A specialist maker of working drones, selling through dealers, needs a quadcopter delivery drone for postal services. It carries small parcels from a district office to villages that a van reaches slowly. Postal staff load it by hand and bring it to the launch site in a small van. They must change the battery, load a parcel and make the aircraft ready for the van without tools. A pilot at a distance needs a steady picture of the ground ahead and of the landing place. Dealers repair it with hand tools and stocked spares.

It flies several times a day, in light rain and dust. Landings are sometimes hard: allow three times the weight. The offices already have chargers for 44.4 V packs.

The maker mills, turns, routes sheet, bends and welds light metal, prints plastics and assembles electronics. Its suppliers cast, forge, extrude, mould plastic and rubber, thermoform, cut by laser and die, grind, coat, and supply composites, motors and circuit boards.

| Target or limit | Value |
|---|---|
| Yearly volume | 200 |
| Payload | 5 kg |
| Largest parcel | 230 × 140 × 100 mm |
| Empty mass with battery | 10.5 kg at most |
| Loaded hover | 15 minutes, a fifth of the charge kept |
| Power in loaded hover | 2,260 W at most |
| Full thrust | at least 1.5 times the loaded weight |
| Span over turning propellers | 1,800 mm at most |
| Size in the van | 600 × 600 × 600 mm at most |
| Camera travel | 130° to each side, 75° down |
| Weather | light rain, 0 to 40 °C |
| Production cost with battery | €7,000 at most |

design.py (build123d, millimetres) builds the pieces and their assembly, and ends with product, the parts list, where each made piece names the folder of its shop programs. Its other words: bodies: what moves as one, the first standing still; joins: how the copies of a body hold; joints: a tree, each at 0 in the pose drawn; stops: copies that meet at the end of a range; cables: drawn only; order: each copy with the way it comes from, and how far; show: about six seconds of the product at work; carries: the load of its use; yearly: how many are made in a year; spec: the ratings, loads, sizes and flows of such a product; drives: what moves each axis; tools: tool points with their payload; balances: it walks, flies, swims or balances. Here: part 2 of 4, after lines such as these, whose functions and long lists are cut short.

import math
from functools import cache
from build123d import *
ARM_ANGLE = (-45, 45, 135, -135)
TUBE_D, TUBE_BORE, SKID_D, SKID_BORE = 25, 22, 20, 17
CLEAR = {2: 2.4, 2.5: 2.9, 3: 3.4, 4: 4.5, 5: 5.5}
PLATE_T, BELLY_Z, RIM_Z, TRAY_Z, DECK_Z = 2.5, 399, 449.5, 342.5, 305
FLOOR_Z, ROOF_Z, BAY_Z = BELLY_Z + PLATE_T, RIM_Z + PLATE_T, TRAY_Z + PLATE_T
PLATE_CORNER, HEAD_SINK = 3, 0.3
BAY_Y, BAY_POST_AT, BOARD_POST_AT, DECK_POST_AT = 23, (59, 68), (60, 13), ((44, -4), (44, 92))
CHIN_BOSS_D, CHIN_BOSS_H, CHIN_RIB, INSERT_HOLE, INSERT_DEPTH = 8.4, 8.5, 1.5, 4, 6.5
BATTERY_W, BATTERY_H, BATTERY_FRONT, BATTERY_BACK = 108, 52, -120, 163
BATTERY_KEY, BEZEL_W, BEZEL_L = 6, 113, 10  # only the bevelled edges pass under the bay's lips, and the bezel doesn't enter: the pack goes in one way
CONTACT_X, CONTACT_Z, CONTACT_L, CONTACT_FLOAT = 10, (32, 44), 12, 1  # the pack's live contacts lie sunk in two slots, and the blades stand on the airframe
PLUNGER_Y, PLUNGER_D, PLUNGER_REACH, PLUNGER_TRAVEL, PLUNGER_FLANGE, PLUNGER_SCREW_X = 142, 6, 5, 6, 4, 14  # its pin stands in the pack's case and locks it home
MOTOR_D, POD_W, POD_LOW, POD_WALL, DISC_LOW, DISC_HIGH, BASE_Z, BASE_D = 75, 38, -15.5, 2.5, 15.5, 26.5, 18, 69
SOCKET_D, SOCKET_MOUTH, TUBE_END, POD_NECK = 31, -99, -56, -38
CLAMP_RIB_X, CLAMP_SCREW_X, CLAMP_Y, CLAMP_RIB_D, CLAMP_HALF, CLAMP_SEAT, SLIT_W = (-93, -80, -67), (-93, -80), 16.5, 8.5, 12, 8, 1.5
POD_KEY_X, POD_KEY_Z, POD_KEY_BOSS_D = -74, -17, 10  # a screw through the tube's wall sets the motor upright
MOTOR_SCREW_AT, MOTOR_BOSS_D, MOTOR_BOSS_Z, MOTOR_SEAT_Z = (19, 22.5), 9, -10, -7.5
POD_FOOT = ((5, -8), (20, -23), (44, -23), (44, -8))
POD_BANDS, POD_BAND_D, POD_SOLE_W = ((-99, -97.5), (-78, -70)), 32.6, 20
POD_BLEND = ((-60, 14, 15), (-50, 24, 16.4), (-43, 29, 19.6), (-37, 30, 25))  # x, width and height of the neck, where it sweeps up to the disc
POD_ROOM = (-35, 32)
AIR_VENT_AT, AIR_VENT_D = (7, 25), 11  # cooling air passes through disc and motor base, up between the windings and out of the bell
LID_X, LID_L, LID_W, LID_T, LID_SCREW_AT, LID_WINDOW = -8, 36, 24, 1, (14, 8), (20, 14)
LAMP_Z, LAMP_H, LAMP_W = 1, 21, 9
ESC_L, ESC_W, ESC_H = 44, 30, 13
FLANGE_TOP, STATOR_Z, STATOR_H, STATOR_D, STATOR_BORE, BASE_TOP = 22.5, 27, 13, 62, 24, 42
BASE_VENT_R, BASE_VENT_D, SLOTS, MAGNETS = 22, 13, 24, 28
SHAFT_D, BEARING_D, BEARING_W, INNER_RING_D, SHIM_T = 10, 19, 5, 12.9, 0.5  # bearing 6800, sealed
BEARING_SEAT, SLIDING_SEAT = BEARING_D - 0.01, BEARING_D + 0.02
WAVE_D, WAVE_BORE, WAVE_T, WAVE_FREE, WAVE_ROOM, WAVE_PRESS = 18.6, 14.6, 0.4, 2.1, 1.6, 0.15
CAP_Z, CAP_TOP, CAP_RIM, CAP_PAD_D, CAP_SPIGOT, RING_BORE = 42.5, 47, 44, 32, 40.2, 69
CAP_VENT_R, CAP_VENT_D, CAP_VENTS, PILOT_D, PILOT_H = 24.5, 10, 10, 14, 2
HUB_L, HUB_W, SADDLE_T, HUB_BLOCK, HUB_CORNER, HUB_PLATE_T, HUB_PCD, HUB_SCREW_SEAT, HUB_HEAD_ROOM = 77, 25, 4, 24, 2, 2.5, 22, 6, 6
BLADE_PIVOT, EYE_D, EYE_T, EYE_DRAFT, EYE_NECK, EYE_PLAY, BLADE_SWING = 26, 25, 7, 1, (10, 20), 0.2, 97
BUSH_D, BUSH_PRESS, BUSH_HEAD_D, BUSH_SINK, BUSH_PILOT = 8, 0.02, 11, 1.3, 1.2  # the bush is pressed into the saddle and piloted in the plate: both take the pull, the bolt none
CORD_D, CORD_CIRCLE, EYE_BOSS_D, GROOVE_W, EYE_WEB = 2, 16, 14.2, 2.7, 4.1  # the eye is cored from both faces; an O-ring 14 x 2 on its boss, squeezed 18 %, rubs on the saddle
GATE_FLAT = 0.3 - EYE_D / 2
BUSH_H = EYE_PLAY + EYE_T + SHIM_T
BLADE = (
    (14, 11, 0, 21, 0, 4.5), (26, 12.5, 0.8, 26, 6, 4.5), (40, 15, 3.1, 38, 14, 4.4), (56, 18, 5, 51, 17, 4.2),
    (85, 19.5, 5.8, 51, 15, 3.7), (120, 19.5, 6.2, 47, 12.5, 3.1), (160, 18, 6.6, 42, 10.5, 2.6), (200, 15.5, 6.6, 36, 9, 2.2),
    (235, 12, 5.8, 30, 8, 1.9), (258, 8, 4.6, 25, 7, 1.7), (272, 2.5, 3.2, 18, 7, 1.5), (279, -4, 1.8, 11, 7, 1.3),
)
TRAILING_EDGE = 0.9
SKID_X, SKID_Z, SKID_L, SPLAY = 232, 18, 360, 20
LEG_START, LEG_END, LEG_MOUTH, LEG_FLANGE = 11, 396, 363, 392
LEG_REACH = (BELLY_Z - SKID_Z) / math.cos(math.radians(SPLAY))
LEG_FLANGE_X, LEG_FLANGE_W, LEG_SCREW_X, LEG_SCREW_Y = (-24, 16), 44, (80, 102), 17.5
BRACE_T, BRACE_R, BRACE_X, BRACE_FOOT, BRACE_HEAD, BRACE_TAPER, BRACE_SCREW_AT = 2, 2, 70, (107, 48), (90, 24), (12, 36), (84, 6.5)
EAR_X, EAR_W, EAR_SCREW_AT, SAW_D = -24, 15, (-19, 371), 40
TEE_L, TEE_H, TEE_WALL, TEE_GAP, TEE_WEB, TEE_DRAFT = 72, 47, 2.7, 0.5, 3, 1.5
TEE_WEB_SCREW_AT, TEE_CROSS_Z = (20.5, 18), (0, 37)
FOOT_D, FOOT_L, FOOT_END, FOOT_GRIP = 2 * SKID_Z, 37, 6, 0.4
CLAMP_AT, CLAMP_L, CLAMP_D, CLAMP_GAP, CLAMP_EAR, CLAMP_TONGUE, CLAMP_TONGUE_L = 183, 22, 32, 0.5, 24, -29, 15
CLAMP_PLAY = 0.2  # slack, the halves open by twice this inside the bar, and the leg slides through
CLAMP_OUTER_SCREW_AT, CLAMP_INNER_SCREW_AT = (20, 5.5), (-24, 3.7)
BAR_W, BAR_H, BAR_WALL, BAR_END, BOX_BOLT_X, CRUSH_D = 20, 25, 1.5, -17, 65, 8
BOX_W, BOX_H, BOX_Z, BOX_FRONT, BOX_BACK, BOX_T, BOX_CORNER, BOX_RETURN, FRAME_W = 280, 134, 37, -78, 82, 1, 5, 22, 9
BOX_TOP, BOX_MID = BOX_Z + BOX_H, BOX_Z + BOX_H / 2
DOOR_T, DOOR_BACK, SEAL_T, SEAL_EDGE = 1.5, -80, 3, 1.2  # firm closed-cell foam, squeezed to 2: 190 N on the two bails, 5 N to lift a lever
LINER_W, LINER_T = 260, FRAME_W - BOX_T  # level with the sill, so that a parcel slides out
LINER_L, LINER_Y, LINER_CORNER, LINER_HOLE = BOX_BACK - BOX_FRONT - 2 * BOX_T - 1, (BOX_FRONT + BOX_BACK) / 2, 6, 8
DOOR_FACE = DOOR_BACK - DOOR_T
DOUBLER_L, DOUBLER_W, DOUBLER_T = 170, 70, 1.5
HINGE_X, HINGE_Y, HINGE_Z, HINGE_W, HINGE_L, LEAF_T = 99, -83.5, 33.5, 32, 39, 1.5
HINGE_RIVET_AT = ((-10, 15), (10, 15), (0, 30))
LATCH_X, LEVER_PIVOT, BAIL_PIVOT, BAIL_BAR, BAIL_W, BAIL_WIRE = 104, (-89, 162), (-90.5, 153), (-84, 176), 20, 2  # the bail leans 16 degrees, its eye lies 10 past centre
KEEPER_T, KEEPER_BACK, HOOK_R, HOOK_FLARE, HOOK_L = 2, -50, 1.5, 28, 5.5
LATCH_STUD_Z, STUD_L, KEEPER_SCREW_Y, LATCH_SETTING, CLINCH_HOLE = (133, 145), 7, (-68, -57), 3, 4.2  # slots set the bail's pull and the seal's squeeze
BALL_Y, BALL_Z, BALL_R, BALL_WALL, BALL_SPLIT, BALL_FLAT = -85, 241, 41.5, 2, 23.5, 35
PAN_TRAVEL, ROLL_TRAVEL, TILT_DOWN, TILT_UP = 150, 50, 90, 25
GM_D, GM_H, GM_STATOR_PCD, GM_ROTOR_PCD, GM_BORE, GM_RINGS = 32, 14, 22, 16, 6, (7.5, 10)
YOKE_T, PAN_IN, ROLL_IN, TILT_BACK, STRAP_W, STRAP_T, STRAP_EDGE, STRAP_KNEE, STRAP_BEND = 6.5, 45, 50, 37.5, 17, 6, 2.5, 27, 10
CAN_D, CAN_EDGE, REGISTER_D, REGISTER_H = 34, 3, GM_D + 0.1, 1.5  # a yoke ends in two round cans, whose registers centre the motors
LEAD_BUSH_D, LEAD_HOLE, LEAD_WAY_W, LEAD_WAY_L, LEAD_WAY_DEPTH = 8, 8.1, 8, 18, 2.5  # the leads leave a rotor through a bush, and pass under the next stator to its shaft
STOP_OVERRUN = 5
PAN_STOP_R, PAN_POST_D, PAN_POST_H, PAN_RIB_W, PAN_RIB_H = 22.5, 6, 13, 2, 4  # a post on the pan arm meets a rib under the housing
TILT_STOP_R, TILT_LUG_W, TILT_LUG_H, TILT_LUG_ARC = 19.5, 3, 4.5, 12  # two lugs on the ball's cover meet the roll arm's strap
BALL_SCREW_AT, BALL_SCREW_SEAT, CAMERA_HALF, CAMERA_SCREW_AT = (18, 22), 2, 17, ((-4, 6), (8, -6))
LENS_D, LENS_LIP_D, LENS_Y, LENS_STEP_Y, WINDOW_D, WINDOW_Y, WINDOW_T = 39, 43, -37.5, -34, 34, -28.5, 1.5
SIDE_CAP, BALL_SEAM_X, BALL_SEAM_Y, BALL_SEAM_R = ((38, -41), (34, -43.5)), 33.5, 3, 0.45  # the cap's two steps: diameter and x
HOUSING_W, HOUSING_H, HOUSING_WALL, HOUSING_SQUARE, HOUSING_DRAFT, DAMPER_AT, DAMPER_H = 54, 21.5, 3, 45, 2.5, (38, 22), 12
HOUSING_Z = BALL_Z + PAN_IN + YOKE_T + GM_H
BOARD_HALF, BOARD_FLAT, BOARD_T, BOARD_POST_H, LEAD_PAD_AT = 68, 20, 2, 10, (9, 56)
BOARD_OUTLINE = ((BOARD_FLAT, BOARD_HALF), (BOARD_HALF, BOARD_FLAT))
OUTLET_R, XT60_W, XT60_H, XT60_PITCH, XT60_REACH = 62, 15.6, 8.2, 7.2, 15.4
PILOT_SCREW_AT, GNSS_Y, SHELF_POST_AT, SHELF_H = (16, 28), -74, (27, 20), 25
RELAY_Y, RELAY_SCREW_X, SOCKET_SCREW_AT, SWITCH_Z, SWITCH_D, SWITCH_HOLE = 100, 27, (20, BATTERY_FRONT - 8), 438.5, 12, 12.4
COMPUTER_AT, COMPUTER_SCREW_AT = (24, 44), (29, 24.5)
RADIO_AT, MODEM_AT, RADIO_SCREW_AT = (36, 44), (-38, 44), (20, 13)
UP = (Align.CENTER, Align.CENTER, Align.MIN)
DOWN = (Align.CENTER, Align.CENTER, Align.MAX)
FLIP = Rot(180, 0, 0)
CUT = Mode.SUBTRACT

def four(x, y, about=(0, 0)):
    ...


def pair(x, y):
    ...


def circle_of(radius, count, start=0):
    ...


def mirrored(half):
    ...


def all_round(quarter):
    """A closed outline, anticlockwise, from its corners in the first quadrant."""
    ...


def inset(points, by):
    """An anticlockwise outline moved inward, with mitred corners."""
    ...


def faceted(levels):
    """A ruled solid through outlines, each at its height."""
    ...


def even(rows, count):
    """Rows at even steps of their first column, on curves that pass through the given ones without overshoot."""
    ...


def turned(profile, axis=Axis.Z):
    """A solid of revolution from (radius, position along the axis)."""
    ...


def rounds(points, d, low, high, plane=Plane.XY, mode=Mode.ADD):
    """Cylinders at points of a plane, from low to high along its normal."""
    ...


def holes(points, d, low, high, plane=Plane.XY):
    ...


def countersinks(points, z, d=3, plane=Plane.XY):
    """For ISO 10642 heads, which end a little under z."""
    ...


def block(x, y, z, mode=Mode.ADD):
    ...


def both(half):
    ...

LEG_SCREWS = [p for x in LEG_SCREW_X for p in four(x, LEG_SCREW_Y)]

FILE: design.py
# ================================================================ motor pod
def pod_skin():
    """The pod as one solid, before it is hollowed."""
    r = MOTOR_D / 2
    with BuildPart() as heel:
        with BuildSketch(Plane.XZ):
            Polygon(*POD_FOOT, align=None)
        extrude(amount=POD_W / 2 - 1.5, both=True)
        fillet(heel.edges().filter_by(lambda e: e.center().Z < POD_FOOT[0][1] - 1 and e.center().X < r), 3.5)
    with BuildPart() as neck:
        for x, width, top in POD_BLEND:
            with BuildSketch(Plane.YZ.offset(x)):
                with Locations((0, top)):
                    RectangleRounded(width, top - 1, 6, align=(Align.CENTER, Align.MAX))
        loft()
        extrude(neck.faces().sort_by(Axis.X)[-1], 6)
    blend, foot, socket = neck.part, heel.part, turned([(0, SOCKET_MOUTH), (SOCKET_D / 2 - 0.1, SOCKET_MOUTH), (SOCKET_D / 2 - 0.1, TUBE_END - 5), (0, TUBE_END - 5)], Axis.X)
    with BuildPart() as part:
        with BuildSketch(Plane.YZ.offset(POD_NECK)):
            RectangleRounded(POD_W, -2 * POD_LOW, 6)
        extrude(amount=r - POD_NECK + 2)
        with BuildSketch(Plane.YZ.offset(MOTOR_SCREW_AT[0] + 6)) as flare:
            Polygon(*mirrored([(POD_W / 2 + 0.6, -14), (POD_W / 2 + 1.5, 7), (r - 2, 19)]), align=None)
            fillet(flare.vertices().group_by(Axis.Y)[1], 12)
            fillet(flare.vertices().group_by(Axis.Y)[0], 5)
        extrude(amount=r)
        add(foot)
        block(both(r - 7), both(POD_W / 2), (0, DISC_LOW))
        with BuildSketch(Plane.XY.offset(-30)):
            Circle(r - 0.4)
            with Locations((-r, 0)):
                Rectangle(2 * r, POD_W + 10)
        extrude(amount=70, mode=Mode.INTERSECT)
        with BuildSketch(Plane.YZ.offset(POD_FOOT[1][0] - 10)):
            for side in (1, -1):
                Polygon(*((side * (POD_SOLE_W / 2 + y), POD_FOOT[1][1] + z) for y, z in ((0, 0), (15, 0), (15, 12))[::side]), align=None)
        extrude(amount=r, mode=CUT)
        block((-60, POD_NECK), both(r), (-30, 40), CUT)
        with BuildSketch(Plane.YZ.offset(POD_NECK)):
            RectangleRounded(POD_W, -2 * POD_LOW, 6)
        with BuildSketch(Plane.YZ.offset(TUBE_END - 6)):
            RectangleRounded(SOCKET_D + 0.6, SOCKET_D, SOCKET_D / 2 - 0.5)
        loft(ruled=True)
        add(socket)
        rounds([(POD_KEY_X, 0)], POD_KEY_BOSS_D, POD_KEY_Z, 0)
        block((CLAMP_RIB_X[0], CLAMP_RIB_X[-1]), both(SOCKET_D / 2 + 0.5), both(CLAMP_HALF - 1))
        for start, end in POD_BANDS:
            rounds([(0, 0)], POD_BAND_D, start, end, Plane.YZ)
        add(blend)
        with BuildSketch(Plane.XZ) as disc:
            Polygon((0, DISC_LOW - 0.5), (r, DISC_LOW - 0.5), (r, DISC_HIGH), (0, DISC_HIGH), align=None)
            fillet(disc.vertices().sort_by_distance((r, DISC_LOW))[0], 3)
        revolve(axis=Axis.Z)
        for points, d, low, high in ((four(*MOTOR_SCREW_AT), MOTOR_BOSS_D, MOTOR_BOSS_Z, DISC_LOW + 1), ([(x, s * CLAMP_Y) for x in CLAMP_RIB_X for s in (1, -1)], CLAMP_RIB_D, *both(CLAMP_HALF))):
            with BuildSketch(Plane.XY.offset(low)):
                with Locations(*((x, y - math.copysign(5, y)) for x, y in points)):
                    SlotCenterToCenter(10, d, rotation=90)
            extrude(amount=high - low)
    return part.part


def pod_room(floor=BASE_Z, recess=BASE_D):
    """The hollow for the speed controller and the seat of the motor, open toward the propeller."""
    back, front = POD_ROOM
    with BuildPart() as part:
        with BuildSketch(Plane.XY.offset(POD_LOW + POD_WALL)):
            with Locations(((back + front) / 2, 0)):
                RectangleRounded(front - back, POD_W - 2 * POD_WALL - 1, 5)
            Circle(BASE_D / 2 - 1.5, mode=Mode.INTERSECT)
        extrude(amount=floor - POD_LOW - POD_WALL)
        with BuildSketch(Plane.XY.offset(POD_FOOT[1][1] + POD_WALL)):
            with Locations((front - 6.5, 0)):
                RectangleRounded(9, POD_SOLE_W - 3, 3)
        extrude(amount=10)
        with BuildSketch(Plane.XY.offset(POD_LOW)):
            with Locations((LID_X, 0)):
                RectangleRounded(*LID_WINDOW, 3)
        extrude(amount=5)
        rounds([(0, 0)], recess, floor, DISC_HIGH + 5)
    return part.part


def lamp_window(length=10):
    with BuildPart() as part:
        with BuildSketch(Plane.YZ.offset(POD_ROOM[1] - 1)):
            with Locations((0, LAMP_Z)):
                SlotOverall(LAMP_H, LAMP_W, rotation=90)
        extrude(amount=length)
    return part.part


CLAMP_SCREWS = [(x, s * CLAMP_Y) for x in CLAMP_SCREW_X for s in (1, -1)]
LID_SCREWS = four(*LID_SCREW_AT, about=(LID_X, 0))
POD_BORE, POD_WAY, POD_SAW_D, POD_SAW_X, POD_DRAIN_X = TUBE_D + 0.05, 22.5, 100, -116, 25.5


def make_motor_pod():
    skin, room, window = pod_skin(), pod_room(), lamp_window()
    with BuildPart() as part:
        add(skin)
        add(room, mode=CUT)
        add(window, mode=CUT)
        holes([(0, 0)], POD_BORE, SOCKET_MOUTH, TUBE_END, Plane.YZ)
        holes([(0, 0)], POD_WAY, TUBE_END, POD_ROOM[0] + 6, Plane.YZ)
        holes(four(*MOTOR_SCREW_AT), CLEAR[3], MOTOR_BOSS_Z, BASE_Z)
        holes(four(*MOTOR_SCREW_AT), 6, MOTOR_BOSS_Z, MOTOR_SEAT_Z)
        holes(four(*AIR_VENT_AT), AIR_VENT_D, DISC_LOW - 1, BASE_Z)
        holes(CLAMP_SCREWS, 3, 0, CLAMP_HALF)
        holes(CLAMP_SCREWS, CLEAR[3], -CLAMP_HALF, 0)
        holes(CLAMP_SCREWS, 6, -CLAMP_HALF, -CLAMP_SEAT)
        holes([(POD_KEY_X, 0)], 3, POD_KEY_Z, 0)
        holes(LID_SCREWS, CLEAR[2.5], POD_LOW, POD_LOW + POD_WALL)
        holes([(POD_DRAIN_X, 0)], 2, POD_FOOT[1][1], POD_LOW)  # drain
        block((SOCKET_MOUTH, POD_SAW_X + POD_SAW_D / 2), both(25), both(SLIT_W / 2), CUT)
    return part.part


def make_pod_lid():
    with BuildPart() as part:
        with BuildSketch():
            RectangleRounded(LID_L, LID_W, 3)
        extrude(amount=LID_T)
        holes(four(*LID_SCREW_AT), CLEAR[2.5], 0, LID_T)
    return part.part


def make_speed_controller():
    with BuildPart() as part:
        with BuildSketch():
            RectangleRounded(ESC_L, ESC_W, 4)
        extrude(amount=ESC_H)
        with BuildSketch():
            RectangleRounded(LID_WINDOW[0] - 1, LID_WINDOW[1] - 1, 3)
        extrude(amount=-POD_WALL)
        holes(four(*LID_SCREW_AT), 2.5, 0, 6)
        rounds([(4, ESC_H + 3), (15, ESC_H + 3)], 10, *both(10), Plane.XZ)
    return part.part


def make_lamp():
    with BuildPart() as part:
        with BuildSketch(Plane.YZ) as lens:
            SlotOverall(LAMP_H - 0.4, LAMP_W - 0.4, rotation=90)
        extrude(amount=MOTOR_D / 2 - POD_ROOM[1])
        fillet(part.faces().sort_by(Axis.X)[-1].edges(), 1.5)
        block((-2, 0), both(LAMP_W / 2 + 1.5), both(LAMP_H / 2 + 1.5))
    return part.part


# ================================================================ motor and propeller
def make_motor_base():
    r, seat, slide, land, tube = BASE_D / 2 - 0.05, BEARING_SEAT / 2, SLIDING_SEAT / 2, BEARING_D / 2 - 1, STATOR_BORE / 2 - 0.02
    floor = BASE_Z + BEARING_W + WAVE_ROOM
    body = turned([(slide + 0.3, BASE_Z), (r - 0.5, BASE_Z), (r, BASE_Z + 0.5), (r, FLANGE_TOP), (tube + 1.5, FLANGE_TOP), (tube + 1.5, STATOR_Z), (tube, STATOR_Z), (tube, BASE_TOP - 0.5), (tube - 0.5, BASE_TOP),
                   (seat + 0.3, BASE_TOP), (seat, BASE_TOP - 0.3), (seat, BASE_TOP - BEARING_W), (land, BASE_TOP - BEARING_W), (land, floor), (slide, floor), (slide, BASE_Z + 0.3)])
    with BuildPart() as part:
        add(body)
        holes(four(*MOTOR_SCREW_AT), 3, BASE_Z, FLANGE_TOP)
        holes(pair(BASE_VENT_R, 0), BASE_VENT_D, BASE_Z, FLANGE_TOP)
        holes(four(*AIR_VENT_AT), AIR_VENT_D, BASE_Z, FLANGE_TOP)
    return part.part


def make_wave_spring():
    """Three waves, drawn a little into the faces that they press."""
    swing = (WAVE_ROOM - WAVE_T) / 2 + WAVE_PRESS
    rims = [Edge.make_spline([Vector(x, y, swing * math.cos(math.radians(45 * k))) for k, (x, y) in enumerate(circle_of(d / 2, 24))], periodic=True) for d in (WAVE_BORE, WAVE_D)]
    with BuildPart() as part:
        add(Solid.extrude(Face.make_surface_from_curves(*rims).translate((0, 0, (WAVE_ROOM - WAVE_T) / 2)), (0, 0, WAVE_T)))
    return part.part


def make_stator():
    r = STATOR_D / 2
    with BuildPart() as part:
        with BuildSketch():
            Circle(r)
            Circle(STATOR_BORE / 2, mode=CUT)
            with PolarLocations(r, SLOTS, 180 / SLOTS):
                Rectangle(2 * (r - 17.5), 1.4, mode=CUT)
        extrude(amount=STATOR_H)
        with Locations((0, 0, STATOR_H / 2)):
            with PolarLocations(24, SLOTS):
                Box(10, 3.4, STATOR_H + 3.6)
    return part.part


def make_magnet_ring():
    gap = STATOR_D / 2 + 0.5
    with BuildPart() as part:
        rounds([(0, 0)], MOTOR_D, 0, CAP_Z - STATOR_Z)
        chamfer(part.faces().sort_by(Axis.Z)[-1].edges(), 1.5)
        holes([(0, 0)], RING_BORE, 0, CAP_Z - STATOR_Z)
        with PolarLocations(gap, MAGNETS):
            Box(RING_BORE / 2 - gap + 0.5, 5.6, STATOR_H, align=(Align.MIN, Align.CENTER, Align.MIN))
    return part.part


CAP_BORE, SPIGOT_D, HUB_SCREWS = SHAFT_D - 0.03, RING_BORE - 0.05, circle_of(HUB_PCD / 2, 4, 45)


def make_bell_cap():
    r, spigot, bore = MOTOR_D / 2, SPIGOT_D / 2, CAP_BORE / 2
    body = turned([(bore, CAP_Z), (spigot - 2, CAP_Z), (spigot - 2, CAP_SPIGOT), (spigot - 0.3, CAP_SPIGOT), (spigot, CAP_SPIGOT + 0.3), (spigot, CAP_Z), (r, CAP_Z), (r, CAP_RIM - 0.7), (r - 1.5, CAP_RIM + 0.3),
                   (CAP_PAD_D / 2, CAP_TOP), (bore, CAP_TOP)])
    with BuildPart() as part:
        add(body)
        holes(HUB_SCREWS, 3, CAP_Z, CAP_TOP)
        holes(circle_of(CAP_VENT_R, CAP_VENTS, 180 / CAP_VENTS), CAP_VENT_D, CAP_Z, CAP_TOP)
    return part.part


SHAFT_END, SHAFT_TAP = BASE_Z + 0.3, 10


def make_motor_shaft():
    r, head, top = SHAFT_D / 2, PILOT_D / 2 - 0.02, CAP_TOP + PILOT_H
    return turned([(0, top), (head - 0.4, top), (head, top - 0.4), (head, CAP_TOP), (r, CAP_TOP), (r, SHAFT_END + 0.4), (r - 0.4, SHAFT_END), (3, SHAFT_END),
                   (3, SHAFT_END + SHAFT_TAP), (2.5, SHAFT_END + SHAFT_TAP), (2.5, SHAFT_END + SHAFT_TAP + 3.5), (0, SHAFT_END + SHAFT_TAP + 4.4)])


def ring(outer, bore, height):
    with BuildPart() as part:
        rounds([(0, 0)], outer, 0, height)
        holes([(0, 0)], bore, 0, height)
    return part.part


SPACER_D, SPACER_BORE, SPACER_L = 12.8, 10.2, BASE_TOP - BASE_Z - 2 * BEARING_W


def make_bearing_spacer():
    """The shaft screw clamps both inner rings through it."""
    return ring(SPACER_D, SPACER_BORE, SPACER_L)


def make_hub_saddle():
    with BuildPart() as part:
        with BuildSketch():
            SlotOverall(HUB_L, HUB_W)
        extrude(amount=SADDLE_T)
        with BuildSketch():
            RectangleRounded(HUB_BLOCK, HUB_W, HUB_CORNER)
        extrude(amount=SADDLE_T + BUSH_H)
        holes([(0, 0)], PILOT_D, 0, 20)
        holes(pair(BLADE_PIVOT, 0), BUSH_D, 0, SADDLE_T)
        holes(pair(BLADE_PIVOT, 0), BUSH_HEAD_D, 0, BUSH_SINK)
        holes(HUB_SCREWS, CLEAR[3], 0, 20)
        holes(HUB_SCREWS, HUB_HEAD_ROOM, HUB_SCREW_SEAT, 20)
    return part.part


PILOT_BORE = BUSH_D + 0.1


def make_hub_plate():
    """The hub screws go in through it, so that the propeller comes off in one piece."""
    with BuildPart() as part:
        with BuildSketch():
            SlotOverall(HUB_L - 4, HUB_W)
        extrude(amount=HUB_PLATE_T)
        holes(pair(BLADE_PIVOT, 0), 4.2, 0, HUB_PLATE_T)
        holes(pair(BLADE_PIVOT, 0), PILOT_BORE, 0, BUSH_PILOT)
        holes(HUB_SCREWS, HUB_HEAD_ROOM, 0, HUB_PLATE_T)
        holes([(0, 0)], 9, 0, HUB_PLATE_T)
    return part.part


BUSH_L, BUSH_HEAD_H = SADDLE_T - BUSH_SINK + BUSH_H + BUSH_PILOT, BUSH_SINK - 0.1


def make_blade_bush():
    r, head = (BUSH_D + BUSH_PRESS) / 2, BUSH_HEAD_D / 2 - 0.1
    return turned([(2, -BUSH_HEAD_H), (head, -BUSH_HEAD_H), (head, 0), (r, 0), (r, BUSH_L - 0.3), (r - 0.3, BUSH_L), (2, BUSH_L)])


def camber_of(chord, pitch):
    """3 % of the chord; the root's first section is symmetric."""
    return 0.03 * chord * min(pitch / 7, 1)


def aerofoil(x, lead_y, lead_z, chord, pitch, thickness):
    """A cambered section with a round nose and a blunt trailing edge."""
    camber, turn = camber_of(chord, pitch), math.radians(pitch)

    def point(u, side):
        half = thickness / 2 * 2.5 * math.sqrt(u) * (1 - u) * (1 - 0.15 * u) + TRAILING_EDGE / 2 * u
        along, up = u * chord, 4 * camber * u * (1 - u) + side * half
        return Vector(x, lead_y - along * math.cos(turn), lead_z - along * math.sin(turn) + up)

    steps = [k / 6 for k in range(6, -7, -1)]
    points = [point(s * s, math.copysign(1, s)) for s in steps]
    return Wire([Edge.make_spline(points, parameters=list(range(13))), Edge.make_line(points[-1], points[0])])


@cache
def make_blade_ccw():
    """The eye is a boss and a rim on a web, like a connecting rod's; the rim runs out along the neck."""
    wing, (start, end), rim = Solid.make_loft([aerofoil(*row) for row in even(BLADE, 23)]), EYE_NECK, EYE_BOSS_D / 2 + GROOVE_W
    with BuildPart() as part:
        with BuildSketch():
            Circle(EYE_D / 2)
            Rectangle(end, EYE_D, align=(Align.MIN, Align.CENTER))
            with Locations((GATE_FLAT, 0)):
                Rectangle(EYE_D, EYE_D, align=(Align.MAX, Align.CENTER), mode=CUT)
        extrude(amount=EYE_T / 2, both=True, taper=EYE_DRAFT)
        with BuildSketch(Plane.XZ):
            Polygon((-EYE_D, -EYE_T / 2), (start, -EYE_T / 2), (end, -EYE_WEB / 2), (end, EYE_WEB / 2), (start, EYE_T / 2), (-EYE_D, EYE_T / 2), align=None)
        extrude(amount=EYE_D, both=True, mode=Mode.INTERSECT)
        add(wing)
        with BuildSketch(Plane.XY.offset(EYE_WEB / 2), Plane(FLIP).offset(EYE_WEB / 2)):
            Circle(rim)
            Rectangle(end, 2 * rim, align=(Align.MIN, Align.CENTER))
            Circle(EYE_BOSS_D / 2, mode=CUT)
        extrude(amount=EYE_T, mode=CUT)
        holes([(0, 0)], BUSH_D + 0.2, *both(EYE_T))
    return part.part


def make_blade_cw():
    other = make_blade_ccw()
    with BuildPart() as part:
        add(other)
        mirror(about=Plane.XZ, mode=Mode.REPLACE)
    return part.part


# ================================================================ landing gear and carrier
LEG_FRAME = Pos(SKID_X, 0, SKID_Z) * Rot(0, -SPLAY, 0)
SOCKET_TAP_DEPTH, LEG_BORE, SAW_X = 8, TUBE_D + 0.05, -31


def leg_socket_taps():
    """The mouths of the four tapped holes, +z out of the socket."""
    return [LEG_FRAME.inverse() * Pos(x, y, BELLY_Z) for x, y in LEG_SCREWS if x > 0]


def leg_socket_collar():
    with BuildSketch() as collar:
        Circle(SOCKET_D / 2)
        Rectangle(-EAR_X, EAR_W, align=(Align.MAX, Align.CENTER))
        fillet([v for v in collar.vertices() if EAR_X < v.X < 0], 4.2)
    return collar.sketch


def make_leg_socket():
    collar, taps, top = Pos(0, 0, LEG_MOUTH) * leg_socket_collar(), leg_socket_taps(), Plane(Pos(0, 0, LEG_REACH) * Rot(0, SPLAY, 0))
    with BuildPart() as part:
        with BuildSketch(Plane.XY.offset(LEG_FLANGE)):
            with Locations((sum(LEG_FLANGE_X) / 2, 0)):
                RectangleRounded(LEG_FLANGE_X[1] - LEG_FLANGE_X[0], LEG_FLANGE_W, 4)
        extrude(amount=30)
        split(bisect_by=top, keep=Keep.BOTTOM)
        extrude(collar, LEG_FLANGE - LEG_MOUTH)
        holes([(0, 0)], LEG_BORE, LEG_MOUTH, LEG_END)
        with BuildSketch(Plane.XZ):
            with Locations((SAW_X, EAR_SCREW_AT[1] - 10)):
                SlotCenterToCenter(20, SAW_D, rotation=90)
        extrude(amount=SLIT_W / 2, both=True, mode=CUT)
        holes([EAR_SCREW_AT], CLEAR[4], 0, EAR_W, Plane.XZ)
        holes([EAR_SCREW_AT], 4, -EAR_W, 0, Plane.XZ)
        with Locations(*taps):
            Cylinder(2, SOCKET_TAP_DEPTH, align=DOWN, mode=CUT)
            Cylinder(1.65, SOCKET_TAP_DEPTH + 2, align=DOWN, mode=CUT)
    return part.part


def make_leg_brace():
    (toe, foot_w), (nose, head_w), height = BRACE_FOOT, BRACE_HEAD, RIM_Z - FLOOR_Z
    with BuildPart() as part:
        with BuildSketch(Plane.XZ) as side:
            Polygon((toe, 0), (toe, BRACE_T), (BRACE_X + BRACE_T, BRACE_T), (BRACE_X + BRACE_T, height - BRACE_T), (nose, height - BRACE_T), (nose, height), (BRACE_X, height), (BRACE_X, 0), align=None)
            fillet(side.vertices().group_by(Axis.X)[1], BRACE_R)
            fillet(side.vertices().group_by(Axis.X)[0], BRACE_R + BRACE_T)
        extrude(amount=foot_w / 2, both=True)
        with BuildSketch(Plane.YZ):
            Polygon(*mirrored([(foot_w / 2, 0), (foot_w / 2, BRACE_TAPER[0]), (head_w / 2, BRACE_TAPER[1]), (head_w / 2, height)]), align=None)
        extrude(amount=toe, mode=Mode.INTERSECT)
        holes([p for p in LEG_SCREWS if p[0] > 0], CLEAR[4], 0, BRACE_T)
        holes(four(*BRACE_SCREW_AT)[:2], CLINCH_HOLE, height - BRACE_T, height)
    return part.part


TEE_WEB_SCREWS = pair(*TEE_WEB_SCREW_AT)
TEE_SEATS = (SKID_D / 2 + TEE_WALL + 0.05, TUBE_D / 2 + TEE_WALL + 0.05)


def tee_skin():
    """A tee half as one solid, its split face toward -x."""
    lean = 20 * math.tan(math.radians(TEE_DRAFT))
    limits = [(-TEE_L / 2, -20), (TEE_L / 2, -20), (TEE_L / 2, TEE_H), (-TEE_L / 2, TEE_H)]
    drafted = Plane.YZ.location * faceted([(TEE_GAP / 2, limits), (20, inset(limits, lean))])
    with BuildPart() as part:
        rounds([(0, 0)], SKID_D + 2 * TEE_WALL, *both(TEE_L), Plane.XZ)
        rounds([(0, 0)], TUBE_D + 2 * TEE_WALL, SKID_D / 2 - 2, TEE_H + 5)
        with Locations((0, 0, SKID_D / 2 - 2)):
            Cone(SKID_D / 2, TUBE_D / 2 + TEE_WALL, 12, align=DOWN)
        with BuildSketch(Plane.YZ):
            Polygon(*mirrored([(TEE_L / 2 - 3, 0), (TEE_L / 2 - 3, 13), (15, 36)]), align=None)
        extrude(amount=TEE_GAP / 2 + TEE_WEB)
        for z, seat in zip(TEE_CROSS_Z, TEE_SEATS):
            with Locations(Pos(seat, 0, z) * Rot(0, 90, 0)):
                Cone(4.6, 3.8, 2.5, align=DOWN)
        add(drafted, mode=Mode.INTERSECT)
    return part.part


def tee_room(past=5):
    """Where the two tubes lie."""
    with BuildPart() as part:
        rounds([(0, 0)], SKID_D, *both(TEE_L / 2 + past), Plane.XZ)
        rounds([(0, 0)], TUBE_D, SKID_D / 2 - 2, TEE_H + past)
        with Locations((0, 0, SKID_D / 2 - 2)):
            Cone(SKID_D / 2 - TEE_WALL, TUBE_D / 2, 12, align=DOWN)
    return part.part


def make_tee_half():
    skin, room = tee_skin(), tee_room()
    with BuildPart() as part:
        add(skin)
        add(room, mode=CUT)
        holes(TEE_WEB_SCREWS + [(0, z) for z in TEE_CROSS_Z], CLEAR[3], 0, 20, Plane.YZ)
    return part.part


FOOT_GROOVES, FOOT_GROOVE_W = (13.5, 25.5), 3


def make_foot():
    r, bore = FOOT_D / 2, (SKID_D - FOOT_GRIP) / 2
    grooves = [p for z in FOOT_GROOVES for p in ((r, z - FOOT_GROOVE_W / 2), (r - 2, z - 1), (r - 2, z + 1), (r, z + FOOT_GROOVE_W / 2))]
    return turned([(0, 0), (r - 4.5, 0), (r - 1.5, 2.5), (r, 8), *grooves, (r, FOOT_L - 5), (r - 3, FOOT_L), (bore + 0.8, FOOT_L), (bore, FOOT_L - 0.8), (bore, FOOT_END), (0, FOOT_END)])


CLAMP_BOLTS = [(x, s * z) for x, z in (CLAMP_OUTER_SCREW_AT, CLAMP_INNER_SCREW_AT) for s in (1, -1)]
CLAMP_EAR_Y, CLAMP_TONGUE_Y = 5, BAR_W / 2 - BAR_WALL - CLAMP_PLAY


def make_carrier_clamp():
    with BuildPart() as part:
        with BuildSketch() as plan:
            Circle(CLAMP_D / 2)
            Rectangle(CLAMP_EAR, 2 * CLAMP_EAR_Y, align=(Align.MIN, Align.CENTER))
            Rectangle(-CLAMP_TONGUE, 2 * CLAMP_TONGUE_Y, align=(Align.MAX, Align.CENTER))
            fillet([v for v in plan.vertices() if abs(math.hypot(v.X, v.Y) - CLAMP_D / 2) < 0.01], 3.2)
            with Locations((0, -CLAMP_PLAY / 2)):
                Circle((TUBE_D + CLAMP_PLAY) / 2, mode=CUT)
        extrude(amount=CLAMP_L / 2, both=True)
        block(both(40), (-20, CLAMP_GAP / 2), both(20), CUT)
        for z in (CLAMP_TONGUE_L / 2, -CLAMP_TONGUE_L / 2 - 10):
            block((-40, BAR_END), both(20), (z, z + 10), CUT)
        holes(CLAMP_BOLTS, CLEAR[3], *both(20), Plane.XZ)
    return part.part


CLAMP_FRAME = LEG_FRAME * Pos(0, 0, CLAMP_AT)
BAR_Z = BOX_TOP + BAR_H / 2
BAR_BOLTS = [(s * p.X, p.Z - BAR_Z) for x, z in CLAMP_BOLTS[2:] for p in [(CLAMP_FRAME * Pos(x, 0, z)).position] for s in (1, -1)]
BAR_CUT = (CLAMP_FRAME * Pos(BAR_END - 0.4, 0, 0)).position
BAR_HALF = BAR_CUT.X + (BAR_CUT.Z - BAR_Z) * math.tan(math.radians(SPLAY))


def make_carrier_bar():
    lean = BAR_H / 2 * math.tan(math.radians(SPLAY))
    with BuildPart() as part:
        with BuildSketch(Plane.XZ):
            Polygon(*mirrored([(BAR_HALF + lean, -BAR_H / 2), (BAR_HALF - lean, BAR_H / 2)]), align=None)
        extrude(amount=BAR_W / 2, both=True)
        block(both(200), both(BAR_W / 2 - BAR_WALL), both(BAR_H / 2 - BAR_WALL), CUT)
        holes(BAR_BOLTS, CLEAR[3], *both(BAR_W), Plane.XZ)
        holes(pair(BOX_BOLT_X, 0), CLEAR[5], -BAR_H, 0)
        holes(pair(BOX_BOLT_X, 0), CRUSH_D + 0.2, 0, BAR_H)
    return part.part


# ================================================================ parcel box
RIVET_HOLE = 3.2
DOOR_RIVETS = [(s * HINGE_X + u, HINGE_Z + v) for s in (1, -1) for u, v in HINGE_RIVET_AT]
LATCH_STUDS = [(s * LATCH_X, z) for s in (1, -1) for z in LATCH_STUD_Z]
FLOOR_RIVETS = [(s * HINGE_X + u, HINGE_Y + v) for s in (1, -1) for u, v in HINGE_RIVET_AT]
KEEPER_SCREWS = [(s * LATCH_X, y) for s in (1, -1) for y in KEEPER_SCREW_Y]


def setting_slots(points, low, high):
    """Slots along y for M3 screws."""
    with BuildSketch(Plane.XY.offset(low)) as slots:
        with Locations(*points):
            SlotCenterToCenter(LATCH_SETTING, CLEAR[3], rotation=90)
    extrude(slots.sketch, high - low, mode=CUT)


def make_box_shell():
    with BuildPart() as part:
        with BuildSketch(Plane.XZ.offset(-BOX_BACK)):
            with Locations((0, BOX_MID)):
                RectangleRounded(BOX_W, BOX_H, BOX_CORNER)
                RectangleRounded(BOX_W - 2 * BOX_T, BOX_H - 2 * BOX_T, BOX_CORNER - BOX_T, mode=CUT)
            with Locations((0, BOX_Z)):
                Rectangle(BOX_W - 2 * BOX_RETURN, 10, mode=CUT)
        extrude(amount=BOX_BACK - BOX_FRONT)
        holes(pair(BOX_BOLT_X, 0), CLEAR[5], BOX_TOP - 5, BOX_TOP)
        holes(KEEPER_SCREWS, CLINCH_HOLE, BOX_TOP - 5, BOX_TOP)
    return part.part


def make_box_floor():
    with BuildPart() as part:
        block(both(BOX_W / 2 - BOX_RETURN), (BOX_FRONT, BOX_BACK), (0, BOX_T))
        holes(FLOOR_RIVETS, RIVET_HOLE, 0, BOX_T)
    return part.part


def box_panel(less, thickness, window=0.0):
    """A flat panel of the box's section, smaller by less all round."""
    with BuildPart() as part:
        with BuildSketch():
            RectangleRounded(BOX_W - 2 * less, BOX_H - 2 * less, BOX_CORNER - less)
            if window:
                RectangleRounded(BOX_W - 2 * window, BOX_H - 2 * window, 3, mode=CUT)
        extrude(amount=thickness)
    return part.part


def make_box_back():
    return box_panel(BOX_T, BOX_T)


def make_box_frame():
    return box_panel(BOX_T, BOX_T, FRAME_W)

def make_door():
    blank = box_panel(0, DOOR_T)
    with BuildPart() as part:
        add(blank)
        holes([(x, z - BOX_MID) for x, z in DOOR_RIVETS], RIVET_HOLE, 0, DOOR_T)
        setting_slots([(x, z - BOX_MID) for x, z in LATCH_STUDS], 0, DOOR_T)
    return part.part


def make_door_seal():
    return box_panel(SEAL_EDGE, SEAL_T, FRAME_W - 1)


def make_box_doubler():
    with BuildPart() as part:
        with BuildSketch():
            RectangleRounded(DOUBLER_L, DOUBLER_W, 8)
        extrude(amount=DOUBLER_T)
        holes(pair(BOX_BOLT_X, 0), CLEAR[5], 0, DOUBLER_T)
    return part.part


def make_box_liner():
    with BuildPart() as part:
        with BuildSketch():
            with Locations((0, LINER_Y)):
                RectangleRounded(LINER_W, LINER_L, LINER_CORNER)
        extrude(amount=LINER_T)
        holes(FLOOR_RIVETS, LINER_HOLE, 0, LINER_T)
    return part.part


def hinge_leaf(plane, low):
    with BuildSketch(plane.offset(low)) as leaf:
        with Locations((0, HINGE_L - HINGE_W / 2)):
            Circle(HINGE_W / 2)
        with Locations((0, 3.2)):
            Rectangle(HINGE_W, HINGE_L - HINGE_W / 2 - 3.2, align=(Align.CENTER, Align.MIN))
        with Locations((0, -20)):
            Rectangle(50, 23.2, align=(Align.CENTER, Align.MIN), mode=CUT)
        with Locations(*HINGE_RIVET_AT):
            Circle(RIVET_HOLE / 2, mode=CUT)
    return leaf.sketch


def make_hinge_box_leaf():
    low = BOX_Z - LEAF_T - HINGE_Z
    leaf = hinge_leaf(Plane.XY, low)
    with BuildPart() as part:
        extrude(leaf, LEAF_T)
        for x in ((-HINGE_W / 2, -8.1), (8.1, HINGE_W / 2)):
            rounds([(0, 0)], 6, *x, Plane.YZ)
            block(x, (1, 4), (0, low + 0.5))
        rounds([(0, 0)], 3, *both(HINGE_W / 2 + 1), Plane.YZ)
    return part.part


def make_hinge_door_leaf():
    face = DOOR_FACE - HINGE_Y
    leaf = hinge_leaf(Plane.XZ, -face)
    with BuildPart() as part:
        extrude(leaf, LEAF_T)
        rounds([(0, 0)], 6, *both(8), Plane.YZ)
        block(both(8), (face - LEAF_T, face), (-5.5, 4))  # its lower end is the stop at 90 degrees
        holes([(0, 0)], 3.1, *both(9), Plane.YZ)
    return part.part


def make_latch_base():
    with BuildPart() as part:
        block(both(5.5), (DOOR_FACE - LEAF_T, DOOR_FACE), (LATCH_STUD_Z[0] - 6, LEVER_PIVOT[1] + 3))
        block(both(5.5), (LEVER_PIVOT[0], DOOR_FACE), (LEVER_PIVOT[1] - 2.8, LEVER_PIVOT[1] + 2.8))
        rounds([LEVER_PIVOT], 5.6, *both(5.5), Plane.YZ)
        holes([LEVER_PIVOT], 3.1, *both(6), Plane.YZ)
        rounds([(0, z) for z in LATCH_STUD_Z], 3, -DOOR_FACE - STUD_L, -DOOR_FACE, Plane.XZ)
    return part.part


def make_latch_lever():
    y, z = LEVER_PIVOT
    with BuildPart() as part:
        with BuildSketch(Plane.YZ):
            Polygon((y - 4, z), (y - 4, z - 42), (y - 3, z - 42), (DOOR_FACE, z - 34), (DOOR_FACE, z - 28), (y + 4, z - 12), (y + 4, z), align=None)
            with Locations(LEVER_PIVOT):
                Circle(4)
        extrude(amount=7.5, both=True)
        block(both(5.7), (y - 3, y + 10), (z - 45, z + 5), CUT)
        block(both(5.7), (y - 5, y), (z - 5, z + 5), CUT)
        with BuildSketch(Plane(Pos(0, y - 3, z - 41) * Rot(78, 0, 0))) as tip:
            Rectangle(15, 13, align=(Align.CENTER, Align.MAX))
            fillet(tip.vertices().group_by(Axis.Y)[0], 5)
        extrude(amount=1)
        rounds([LEVER_PIVOT], 3, *both(7), Plane.YZ)
        holes([BAIL_PIVOT], BAIL_WIRE + 0.1, *both(8), Plane.YZ)
    return part.part


BAIL_L = math.dist(BAIL_PIVOT, BAIL_BAR)


def make_latch_bail():
    with BuildPart() as part:
        with BuildLine() as wire:
            FilletPolyline((0, 0), (BAIL_W / 2, 0), (BAIL_W / 2, BAIL_L), (-BAIL_W / 2, BAIL_L), (-BAIL_W / 2, 0), (-0.5, 0), radius=1.5)
        with BuildSketch(Plane.YZ):
            Circle(BAIL_WIRE / 2)
        sweep(path=wire.wire())
    return part.part


BAIL_LEAN = math.degrees(math.atan2(BAIL_BAR[1] - BAIL_PIVOT[1], BAIL_BAR[0] - BAIL_PIVOT[0]))


def make_latch_keeper():
    """A hook whose seat is square to the bail, and whose flared lip leads the bail onto it."""
    pull, lip = (Vector(*circle_of(1, 1, angle)[0]) for angle in (BAIL_LEAN, 90 + HOOK_FLARE))
    seat, half_bend = Vector(-pull.Y, pull.X), math.tan(math.radians(BAIL_LEAN - HOOK_FLARE) / 2)
    inner = Vector(BAIL_BAR) - pull * BAIL_WIRE / 2 + seat * (HOOK_R * half_bend + 0.1)
    outer, tip = inner + (seat * half_bend - pull) * KEEPER_T, inner + lip * HOOK_L
    upper, lower = (corner - seat * (corner.Y - z) / seat.Y for corner, z in ((inner, BOX_TOP + KEEPER_T), (outer, BOX_TOP)))
    with BuildPart() as part:
        with BuildSketch(Plane.YZ) as side:
            Polygon((KEEPER_BACK, BOX_TOP), (KEEPER_BACK, BOX_TOP + KEEPER_T), upper, inner, tip, tip + Vector(-lip.Y, lip.X) * KEEPER_T, outer, lower, align=None)
            for corner, radius in ((inner, HOOK_R), (outer, HOOK_R + KEEPER_T)):
                fillet(side.vertices().sort_by_distance(corner)[0], radius)
        extrude(amount=7, both=True)
        setting_slots([(0, y) for y in KEEPER_SCREW_Y], BOX_TOP, BOX_TOP + KEEPER_T)
    return part.part


# ================================================================ gimbal
GM_STATOR_HOLES, GM_ROTOR_HOLES = circle_of(GM_STATOR_PCD / 2, 3, -90), circle_of(GM_ROTOR_PCD / 2, 3, 90)
TILT_FACE, ROLL_BACK = TILT_BACK - GM_H, ROLL_IN + YOKE_T + GM_H
# Each motor's frame: origin on the stator's back, +z toward the rotor.
PAN_MOTOR = Pos(0, 0, HOUSING_Z - BALL_Z) * FLIP
ROLL_MOTOR = Pos(0, ROLL_BACK, 0) * Rot(90, 0, 0)
TILT_MOTOR = Pos(TILT_BACK, 0, 0) * Rot(0, -90, 0)
PAN_YOKE, ROLL_YOKE = (ROLL_BACK, PAN_IN), (TILT_BACK, ROLL_IN)  # a yoke's reach along x to its stator, and its rise along y to the inside of its rotor's can
YOKE_SCREW_Z = YOKE_T - HEAD_SINK
CUP_FLOOR = 3
BALL_SCREWS = four(*BALL_SCREW_AT)


def make_gimbal_stator():
    with BuildPart() as part:
        rounds([(0, 0)], GM_D, 0, 4.5)
        rounds([(0, 0)], GM_D - 6, 0, GM_H - 4.3)
        rounds([(0, 0)], GM_BORE + 3, 0, GM_H - 0.5)
        holes([(0, 0)], GM_BORE, 0, GM_H)
        holes(GM_STATOR_HOLES, 2, 0, 4.5)
    return part.part


def make_gimbal_rotor():
    with BuildPart() as part:
        rounds([(0, 0)], GM_D, 5, GM_H)
        chamfer(part.edges().filter_by(GeomType.CIRCLE), 0.6)
        with Locations(*((0, 0, z) for z in GM_RINGS)):
            Torus(GM_D / 2, 0.5, mode=CUT)
        holes([(0, 0)], GM_D - 5, 5, GM_H - 4.2)
        holes([(0, 0)], GM_BORE + 3.05, 0, GM_H)
        holes(GM_ROTOR_HOLES, 2, 5, GM_H)
    return part.part


def yoke_seats(reach, rise):
    """A yoke's two seats, for a stator and for a rotor: origin on the motor's face, +z toward the can's back."""
    return Pos(reach, 0, 0) * Rot(0, -90, 0) * FLIP, Pos(0, rise + YOKE_T, 0) * Rot(90, 0, 90)


YOKE_HOLES = [(x, -y) for x, y in GM_STATOR_HOLES], GM_ROTOR_HOLES


def strap_line(reach, rise, inward=0.0):
    """The corners of a yoke's strap, along its middle or so far inside it."""
    x, y, knee = reach + STRAP_T / 2 - inward, rise + YOKE_T - STRAP_T / 2 - inward, STRAP_KNEE - inward * math.tan(math.radians(22.5))
    return [(x, 0), (x, knee), (x - y + knee, y), (0, y)]


def yoke_casting(reach, rise):
    """A rounded strap, bent twice, between two motor cans."""
    with BuildPart() as can:
        rounds([(0, 0)], CAN_D, -REGISTER_H, YOKE_T)
        fillet(can.edges().sort_by(Axis.Z)[-1], CAN_EDGE)
    with BuildPart() as part:
        with BuildLine() as path:
            FilletPolyline(*strap_line(reach, rise), radius=STRAP_BEND)
        with BuildSketch(Plane.XZ):
            with Locations(strap_line(reach, rise)[0]):
                RectangleRounded(STRAP_T, STRAP_W, STRAP_EDGE)
        sweep(path=path.wire())
        with Locations(*yoke_seats(reach, rise)):
            add(can.part)
    return part.part


def pan_arm_casting():
    """A yoke with the pan stop's post on its strap, behind the motor."""
    casting, strap = yoke_casting(*PAN_YOKE), Plane.XZ.offset(-PAN_IN - YOKE_T)
    with BuildPart() as part:
        add(casting)
        rounds([(PAN_STOP_R, 0)], PAN_POST_D, -PAN_POST_H, 0, strap)
        fillet(part.edges(Select.LAST).filter_by(GeomType.CIRCLE), 1)
    return part.part


def yoke(casting, reach, rise):
    seats = [Plane(seat) for seat in yoke_seats(reach, rise)]
    with BuildPart() as part:
        add(casting)
        for seat, points in zip(seats, YOKE_HOLES):
            holes([(0, 0)], REGISTER_D, -REGISTER_H, 0, seat)
            holes(points, CLEAR[2], 0, YOKE_T, seat)
            countersinks(points, YOKE_T, 2, seat)
        holes([(0, 0)], LEAD_HOLE, 0, YOKE_T, seats[1])
        with BuildSketch(Plane.YZ.offset(reach + LEAD_WAY_DEPTH)):
            SlotCenterPoint((LEAD_WAY_L / 2, 0), (LEAD_WAY_L, 0), LEAD_WAY_W)
        extrude(amount=-LEAD_WAY_DEPTH - REGISTER_H, mode=CUT)
    return part.part


def make_pan_arm():
    return yoke(pan_arm_casting(), *PAN_YOKE)


def make_roll_arm():
    return yoke(yoke_casting(*ROLL_YOKE), *ROLL_YOKE)


def stop_arc(radius, width, start, sweep):
    """The outline of a stop: a round-ended arc about its motor's axis."""
    with BuildLine() as arc:
        CenterArc((0, 0), radius, start, sweep)
    with BuildSketch() as sketch:
        SlotArc(arc.wire(), width)
    return sketch.sketch


def ball_seam(plane, along, radius=BALL_SEAM_R):
    """A fine groove round the ball, where a plane so far from its centre cuts it."""
    with Locations(plane.offset(along).location):
        Torus(math.sqrt(BALL_R ** 2 - along ** 2), radius, mode=CUT)


def seamed_ball():
    with BuildPart() as part:
        Sphere(BALL_R, rotation=(0, 90, 0))
        for x in (-BALL_SPLIT, BALL_SPLIT, BALL_SEAM_X):
            ball_seam(Plane.YZ, x)
        ball_seam(Plane.XZ, -BALL_SEAM_Y, BALL_SEAM_R - 0.15)
    return part.part


def make_ball_shell():
    """The larger part of the ball, with a stepped side cap and a deep, stepped lens hood."""
    ball, front, glass = seamed_ball(), Rot(90, 0, 0), WINDOW_D / 2 + 0.2
    lip = turned([(0, -LENS_STEP_Y - 1), (LENS_LIP_D / 2 + 2, -LENS_STEP_Y - 1), (LENS_LIP_D / 2, -LENS_Y), (0, -LENS_Y)])
    hood = turned([(0, 0), (glass - 2, 0), (glass - 2, -WINDOW_Y), (glass, -WINDOW_Y), (glass, -WINDOW_Y + WINDOW_T + 1), (glass + 0.8, -LENS_STEP_Y), (LENS_D / 2 - 0.3, -LENS_STEP_Y), (LENS_D / 2, -LENS_Y), (LENS_D / 2, 50), (0, 50)])
    with BuildPart() as room:
        Sphere(BALL_R - BALL_WALL, rotation=(0, 90, 0))
        rounds([(0, 0)], SIDE_CAP[1][0] - 2 * BALL_WALL, SIDE_CAP[1][1] + BALL_WALL, 0, Plane.YZ)
        rounds(BALL_SCREWS, 6, BALL_SPLIT - 9, BALL_R, Plane.YZ, CUT)
        for y, z in BALL_SCREWS:
            with Locations(Pos(BALL_SPLIT - 9, y, z) * Rot(math.degrees(math.atan2(-y, z)), 0, 0)):
                Box(20, 4, 15, align=(Align.MIN, Align.CENTER, Align.MIN), mode=CUT)
        rounds([(0, 0)], LENS_D + 1, -WINDOW_Y - BALL_WALL, BALL_R, Plane.XZ, CUT)
    with BuildPart() as cap:
        for d, x in SIDE_CAP:
            rounds([(0, 0)], d, x, -30, Plane.YZ)
            fillet(cap.edges().filter_by(GeomType.CIRCLE).sort_by(Axis.X)[0], 0.8)
    with BuildPart() as part:
        add(ball)
        add(lip.moved(front))
        add(cap.part)
        block((BALL_SPLIT, 50), both(50), both(50), CUT)
        add(room.part, mode=CUT)
        add(hood.moved(front), mode=CUT)
        holes(BALL_SCREWS, 1.7, BALL_SPLIT - 7, BALL_SPLIT, Plane.YZ)
    return part.part


def make_ball_cover():
    """The ball's side, with a cup for the tilt motor, the tilt stop's two lugs and a shelf for the camera."""
    ball, floor, shelf = seamed_ball(), TILT_FACE - CUP_FLOOR, -CAMERA_HALF
    past = STOP_OVERRUN + math.degrees(math.asin((STRAP_W + TILT_LUG_W) / 2 / TILT_STOP_R))
    lugs = [stop_arc(TILT_STOP_R, TILT_LUG_W, side * (travel + past), side * TILT_LUG_ARC) for side, travel in ((1, TILT_UP), (-1, TILT_DOWN))]
    with BuildPart() as room:
        Sphere(BALL_R - BALL_WALL, rotation=(0, 90, 0))
        rounds(BALL_SCREWS, 8.5, 0, BALL_R, Plane.YZ, CUT)
        block((BALL_FLAT - 3, 50), both(50), both(50), CUT)
    with BuildPart() as part:
        add(ball)
        block((BALL_SPLIT, BALL_FLAT), both(50), both(50), Mode.INTERSECT)
        add(room.part, mode=CUT)
        rounds([(0, 0)], GM_D + 5, floor, BALL_FLAT - 0.5, Plane.YZ)
        holes([(0, 0)], GM_D + 1.5, TILT_FACE, BALL_R, Plane.YZ)
        with BuildSketch(Plane.YZ.offset(BALL_FLAT)):
            add(lugs)
        extrude(amount=TILT_LUG_H)
        block((-10, TILT_FACE - 0.5), both(11), (shelf - 3, shelf))
        block((floor, TILT_FACE - 0.5), both(11), (shelf, shelf + 5))
        holes([(0, 0)], GM_BORE, floor, TILT_FACE, Plane.YZ)
        holes(GM_ROTOR_HOLES, CLEAR[2], GM_H, GM_H + CUP_FLOOR, Plane(TILT_MOTOR))
        holes(CAMERA_SCREW_AT, CLEAR[2], shelf - 3, shelf)
        holes(BALL_SCREWS, 2.5, BALL_SPLIT, BALL_R, Plane.YZ)
        holes(BALL_SCREWS, 4.6, BALL_SPLIT + BALL_SCREW_SEAT, BALL_R, Plane.YZ)
    return part.part


def make_camera():
    with BuildPart() as part:
        block(both(CAMERA_HALF), (-18, 21), both(CAMERA_HALF))
        chamfer(part.edges().filter_by(Axis.Y), 3)
        rounds([(0, 0)], 30, 18, 25.5, Plane.XZ)
        holes([(0, 0)], 25, 24, 25.5, Plane.XZ)
        holes(CAMERA_SCREW_AT, 2, -CAMERA_HALF, -CAMERA_HALF + 4.5)
    return part.part


GIMBAL_BOARD_Z, GIMBAL_BOARD_SCREWS = 7.5, pair(16, 0)


def housing_skin():
    """A drafted box, with the pan stop's rib under its front."""
    reach = PAN_TRAVEL + STOP_OVERRUN + math.degrees((PAN_POST_D + PAN_RIB_W) / 2 / PAN_STOP_R)
    rib = stop_arc(PAN_STOP_R, PAN_RIB_W, reach - 90, 360 - 2 * reach)
    with BuildPart() as part:
        with BuildSketch(Plane.XY.offset(HOUSING_H).reverse()):
            RectangleRounded(HOUSING_W, HOUSING_W, 4.5)
        extrude(amount=HOUSING_H, taper=HOUSING_DRAFT)
        with BuildSketch(Plane(FLIP)):
            add(rib)
        extrude(amount=PAN_RIB_H, taper=HOUSING_DRAFT)
    return part.part


def housing_room():
    """The room for the board, with the cable ways and the holes for inserts, screws and leads."""
    corners, top = four(HOUSING_SQUARE / 2, HOUSING_SQUARE / 2), Plane.XY.offset(HOUSING_H).reverse()
    with BuildPart() as room:
        with BuildSketch(top) as mouth:
            Rectangle(HOUSING_W - 4, HOUSING_W - 4)
            with Locations(*four(HOUSING_W / 2, HOUSING_W / 2)):
                RectangleRounded(16.5, 16.5, 3, mode=CUT)
            fillet([v for v in mouth.vertices() if max(abs(v.X), abs(v.Y)) > HOUSING_W / 2 - 2.01], 2.2)
        extrude(amount=HOUSING_H - HOUSING_WALL, taper=HOUSING_DRAFT)
        fillet(room.edges().group_by(Axis.Z)[0], 1.1)
        with BuildSketch(Plane.XY.offset(HOUSING_WALL)):
            with Locations(*GIMBAL_BOARD_SCREWS):
                Circle(2.4)
        extrude(amount=GIMBAL_BOARD_Z - HOUSING_WALL, taper=1, mode=CUT)
        with BuildSketch(top):
            Rectangle(HOUSING_W + 4, 11)
        extrude(amount=HOUSING_H - GIMBAL_BOARD_Z - 2, taper=HOUSING_DRAFT)
        rounds(GIMBAL_BOARD_SCREWS, 1.7, 2, GIMBAL_BOARD_Z)
        with Locations(*((x, y, HOUSING_WALL) for x, y in corners)):
            Cone(INSERT_HOLE / 2 - 0.2, INSERT_HOLE / 2, HOUSING_H - HOUSING_WALL, align=UP)
        rounds([(0, 0)], GM_BORE, 0, HOUSING_WALL)
        rounds(GM_STATOR_HOLES, CLEAR[2], -HOUSING_WALL, 0, Plane(FLIP))
    return room.part


def make_gimbal_housing():
    return housing_skin() - housing_room()


# ================================================================ electronics: bought units, outsides only
def make_power_board():
    with BuildPart() as part:
        with BuildSketch():
            Polygon(*all_round(BOARD_OUTLINE), align=None)
        extrude(amount=BOARD_T)
        holes(four(*BOARD_POST_AT), 3.2, 0, BOARD_T)
        holes(four(*LEAD_PAD_AT), 4.4, 0, BOARD_T)
        for angle in ARM_ANGLE:
            holes([(OUTLET_R - XT60_REACH, y) for y in both(XT60_PITCH / 2)], 2.7, 0, BOARD_T, Plane(Rot(0, 0, angle)))
    return part.part


def keyed(grow):
    """The XT60's section, with its two cut corners."""
    w, h = XT60_W / 2 + grow, XT60_H / 2 + grow
    with BuildSketch(Plane.YZ) as section:
        Polygon((-w, -h), (w - 2, -h), (w, 2 - h), (w, h - 2), (w - 2, h), (-w, h), align=None)
    return section.sketch


def make_arm_socket():
    shell, mouth = keyed(0), keyed(-1)
    with BuildPart() as part:
        extrude(shell, 16, dir=(-1, 0, 0))
        extrude(mouth, 8, dir=(-1, 0, 0), mode=CUT)
    return part.part


def make_arm_plug():
    shell, nose = keyed(0), keyed(-0.985)
    with BuildPart() as part:
        extrude(shell, 9, dir=(1, 0, 0))
        extrude(nose, 7.5, dir=(-1, 0, 0))
    return part.part


def case(width, length, height, corner, taps=(), d=3, depth=7):
    """A rounded case on z = 0, with tapped holes in its underside."""
    with BuildPart() as part:
        with BuildSketch():
            RectangleRounded(width, length, corner)
        extrude(amount=height)
        chamfer(part.faces().sort_by(Axis.Z)[-1].edges(), 1)
        if taps:
            holes(taps, d, 0, depth)
    return part.part


def make_flight_controller():
    body = case(46, 72, 16, 4, four(*PILOT_SCREW_AT), depth=9.5)
    with BuildPart() as part:
        add(body)
        block(both(19), both(19), (16, 30))
        for x, y in [(x, y) for x in (-13, 0, 13) for y in (-31, -24, 24, 31)]:
            block((x - 5, x + 5), (y - 2, y + 2), (11, 16), CUT)
    return part.part


def make_receiver():
    with BuildPart() as part:
        rounds([(0, 0)], 58, 0, 15)
        fillet(part.edges().filter_by(GeomType.CIRCLE).sort_by(Axis.Z)[-1], 5)
        holes(pair(15, 0), 3, 0, 7)
    return part.part


def make_computer():
    posts = four(*COMPUTER_SCREW_AT)
    with BuildPart() as part:
        rounds(posts, 5, 0, 6)
        block((-33, 46), both(28), (6, 7.6))
        block((-24, 16), both(20), (7.6, 12))
        for y in range(-18, 19, 6):
            block((-24, 16), (y - 0.8, y + 0.8), (12, 22))
        for y in (-18, 0, 18):
            block((33, 47), (y - 7, y + 7), (7.6, 20))
        holes(posts, 2.5, 0, 6)
    return part.part


RADIO_TAPS = [RADIO_SCREW_AT, (-RADIO_SCREW_AT[0], -RADIO_SCREW_AT[1])]


def make_radio():
    body = case(56, 38, 24, 3, [(x, -y) for x, y in RADIO_TAPS])
    with BuildPart() as part:
        add(body)
        for x in range(-20, 21, 8):
            block((x - 2, x + 2), both(20), (20, 24), CUT)
    return part.part


def make_modem():
    return case(62, 38, 16, 3, [(x, -y) for x, y in RADIO_TAPS])


def make_contactor():
    body = case(40, 36, 28, 3)
    with BuildPart() as part:
        add(body)
        block(both(RELAY_SCREW_X + 5), both(6), (0, 5))
        holes(pair(RELAY_SCREW_X, 0), 3, 0, 5)
        rounds(pair(10, -8), 9, 27, 33)
    return part.part


def make_battery():
    half, bezel = BATTERY_W / 2, BATTERY_BACK - BEZEL_L
    with BuildPart() as part:
        with BuildSketch(Plane.XZ.offset(-BATTERY_FRONT)):
            Polygon(*mirrored([(half - 1, 0), (half, 1), (half, BATTERY_H - BATTERY_KEY), (half - BATTERY_KEY, BATTERY_H)]), align=None)
        extrude(amount=BATTERY_FRONT - bezel)
        chamfer(part.faces().sort_by(Axis.Y)[0].edges().filter_by(lambda edge: edge.center().Z > 1 and edge.length > 2), 1.5)
        with BuildSketch(Plane.XZ.offset(-bezel)):
            RectangleRounded(BEZEL_W, BATTERY_H, 3, align=(Align.CENTER, Align.MIN))
        extrude(amount=-BEZEL_L)
        for x in both(CONTACT_X):
            block((x - 1, x + 1), (BATTERY_FRONT, BATTERY_FRONT + CONTACT_L + 1), (CONTACT_Z[0] - CONTACT_FLOAT, CONTACT_Z[1] + CONTACT_FLOAT), CUT)
        block(both(30), (bezel, BATTERY_BACK), (16, 32), CUT)
        block(both(30), (bezel, BATTERY_BACK - 3), (32, 42), CUT)
        holes([(0, PLUNGER_Y)], PLUNGER_D + 0.5, 0, PLUNGER_REACH + 1)
    return part.part


def make_battery_socket():
    low, high = (BAY_Z - BELLY_Z + z for z in CONTACT_Z)
    with BuildPart() as part:
        block(both(26), (BATTERY_FRONT - 16, BATTERY_FRONT), (-28, 0))
        for x in both(CONTACT_X):
            block((x - 1, x + 1), (BATTERY_FRONT, BATTERY_FRONT + CONTACT_L), (low, high))
        holes(pair(*SOCKET_SCREW_AT), 3, -7, 0)
    return part.part


PLUNGER_BARREL, PLUNGER_COLLAR = 16, (-5, -3)
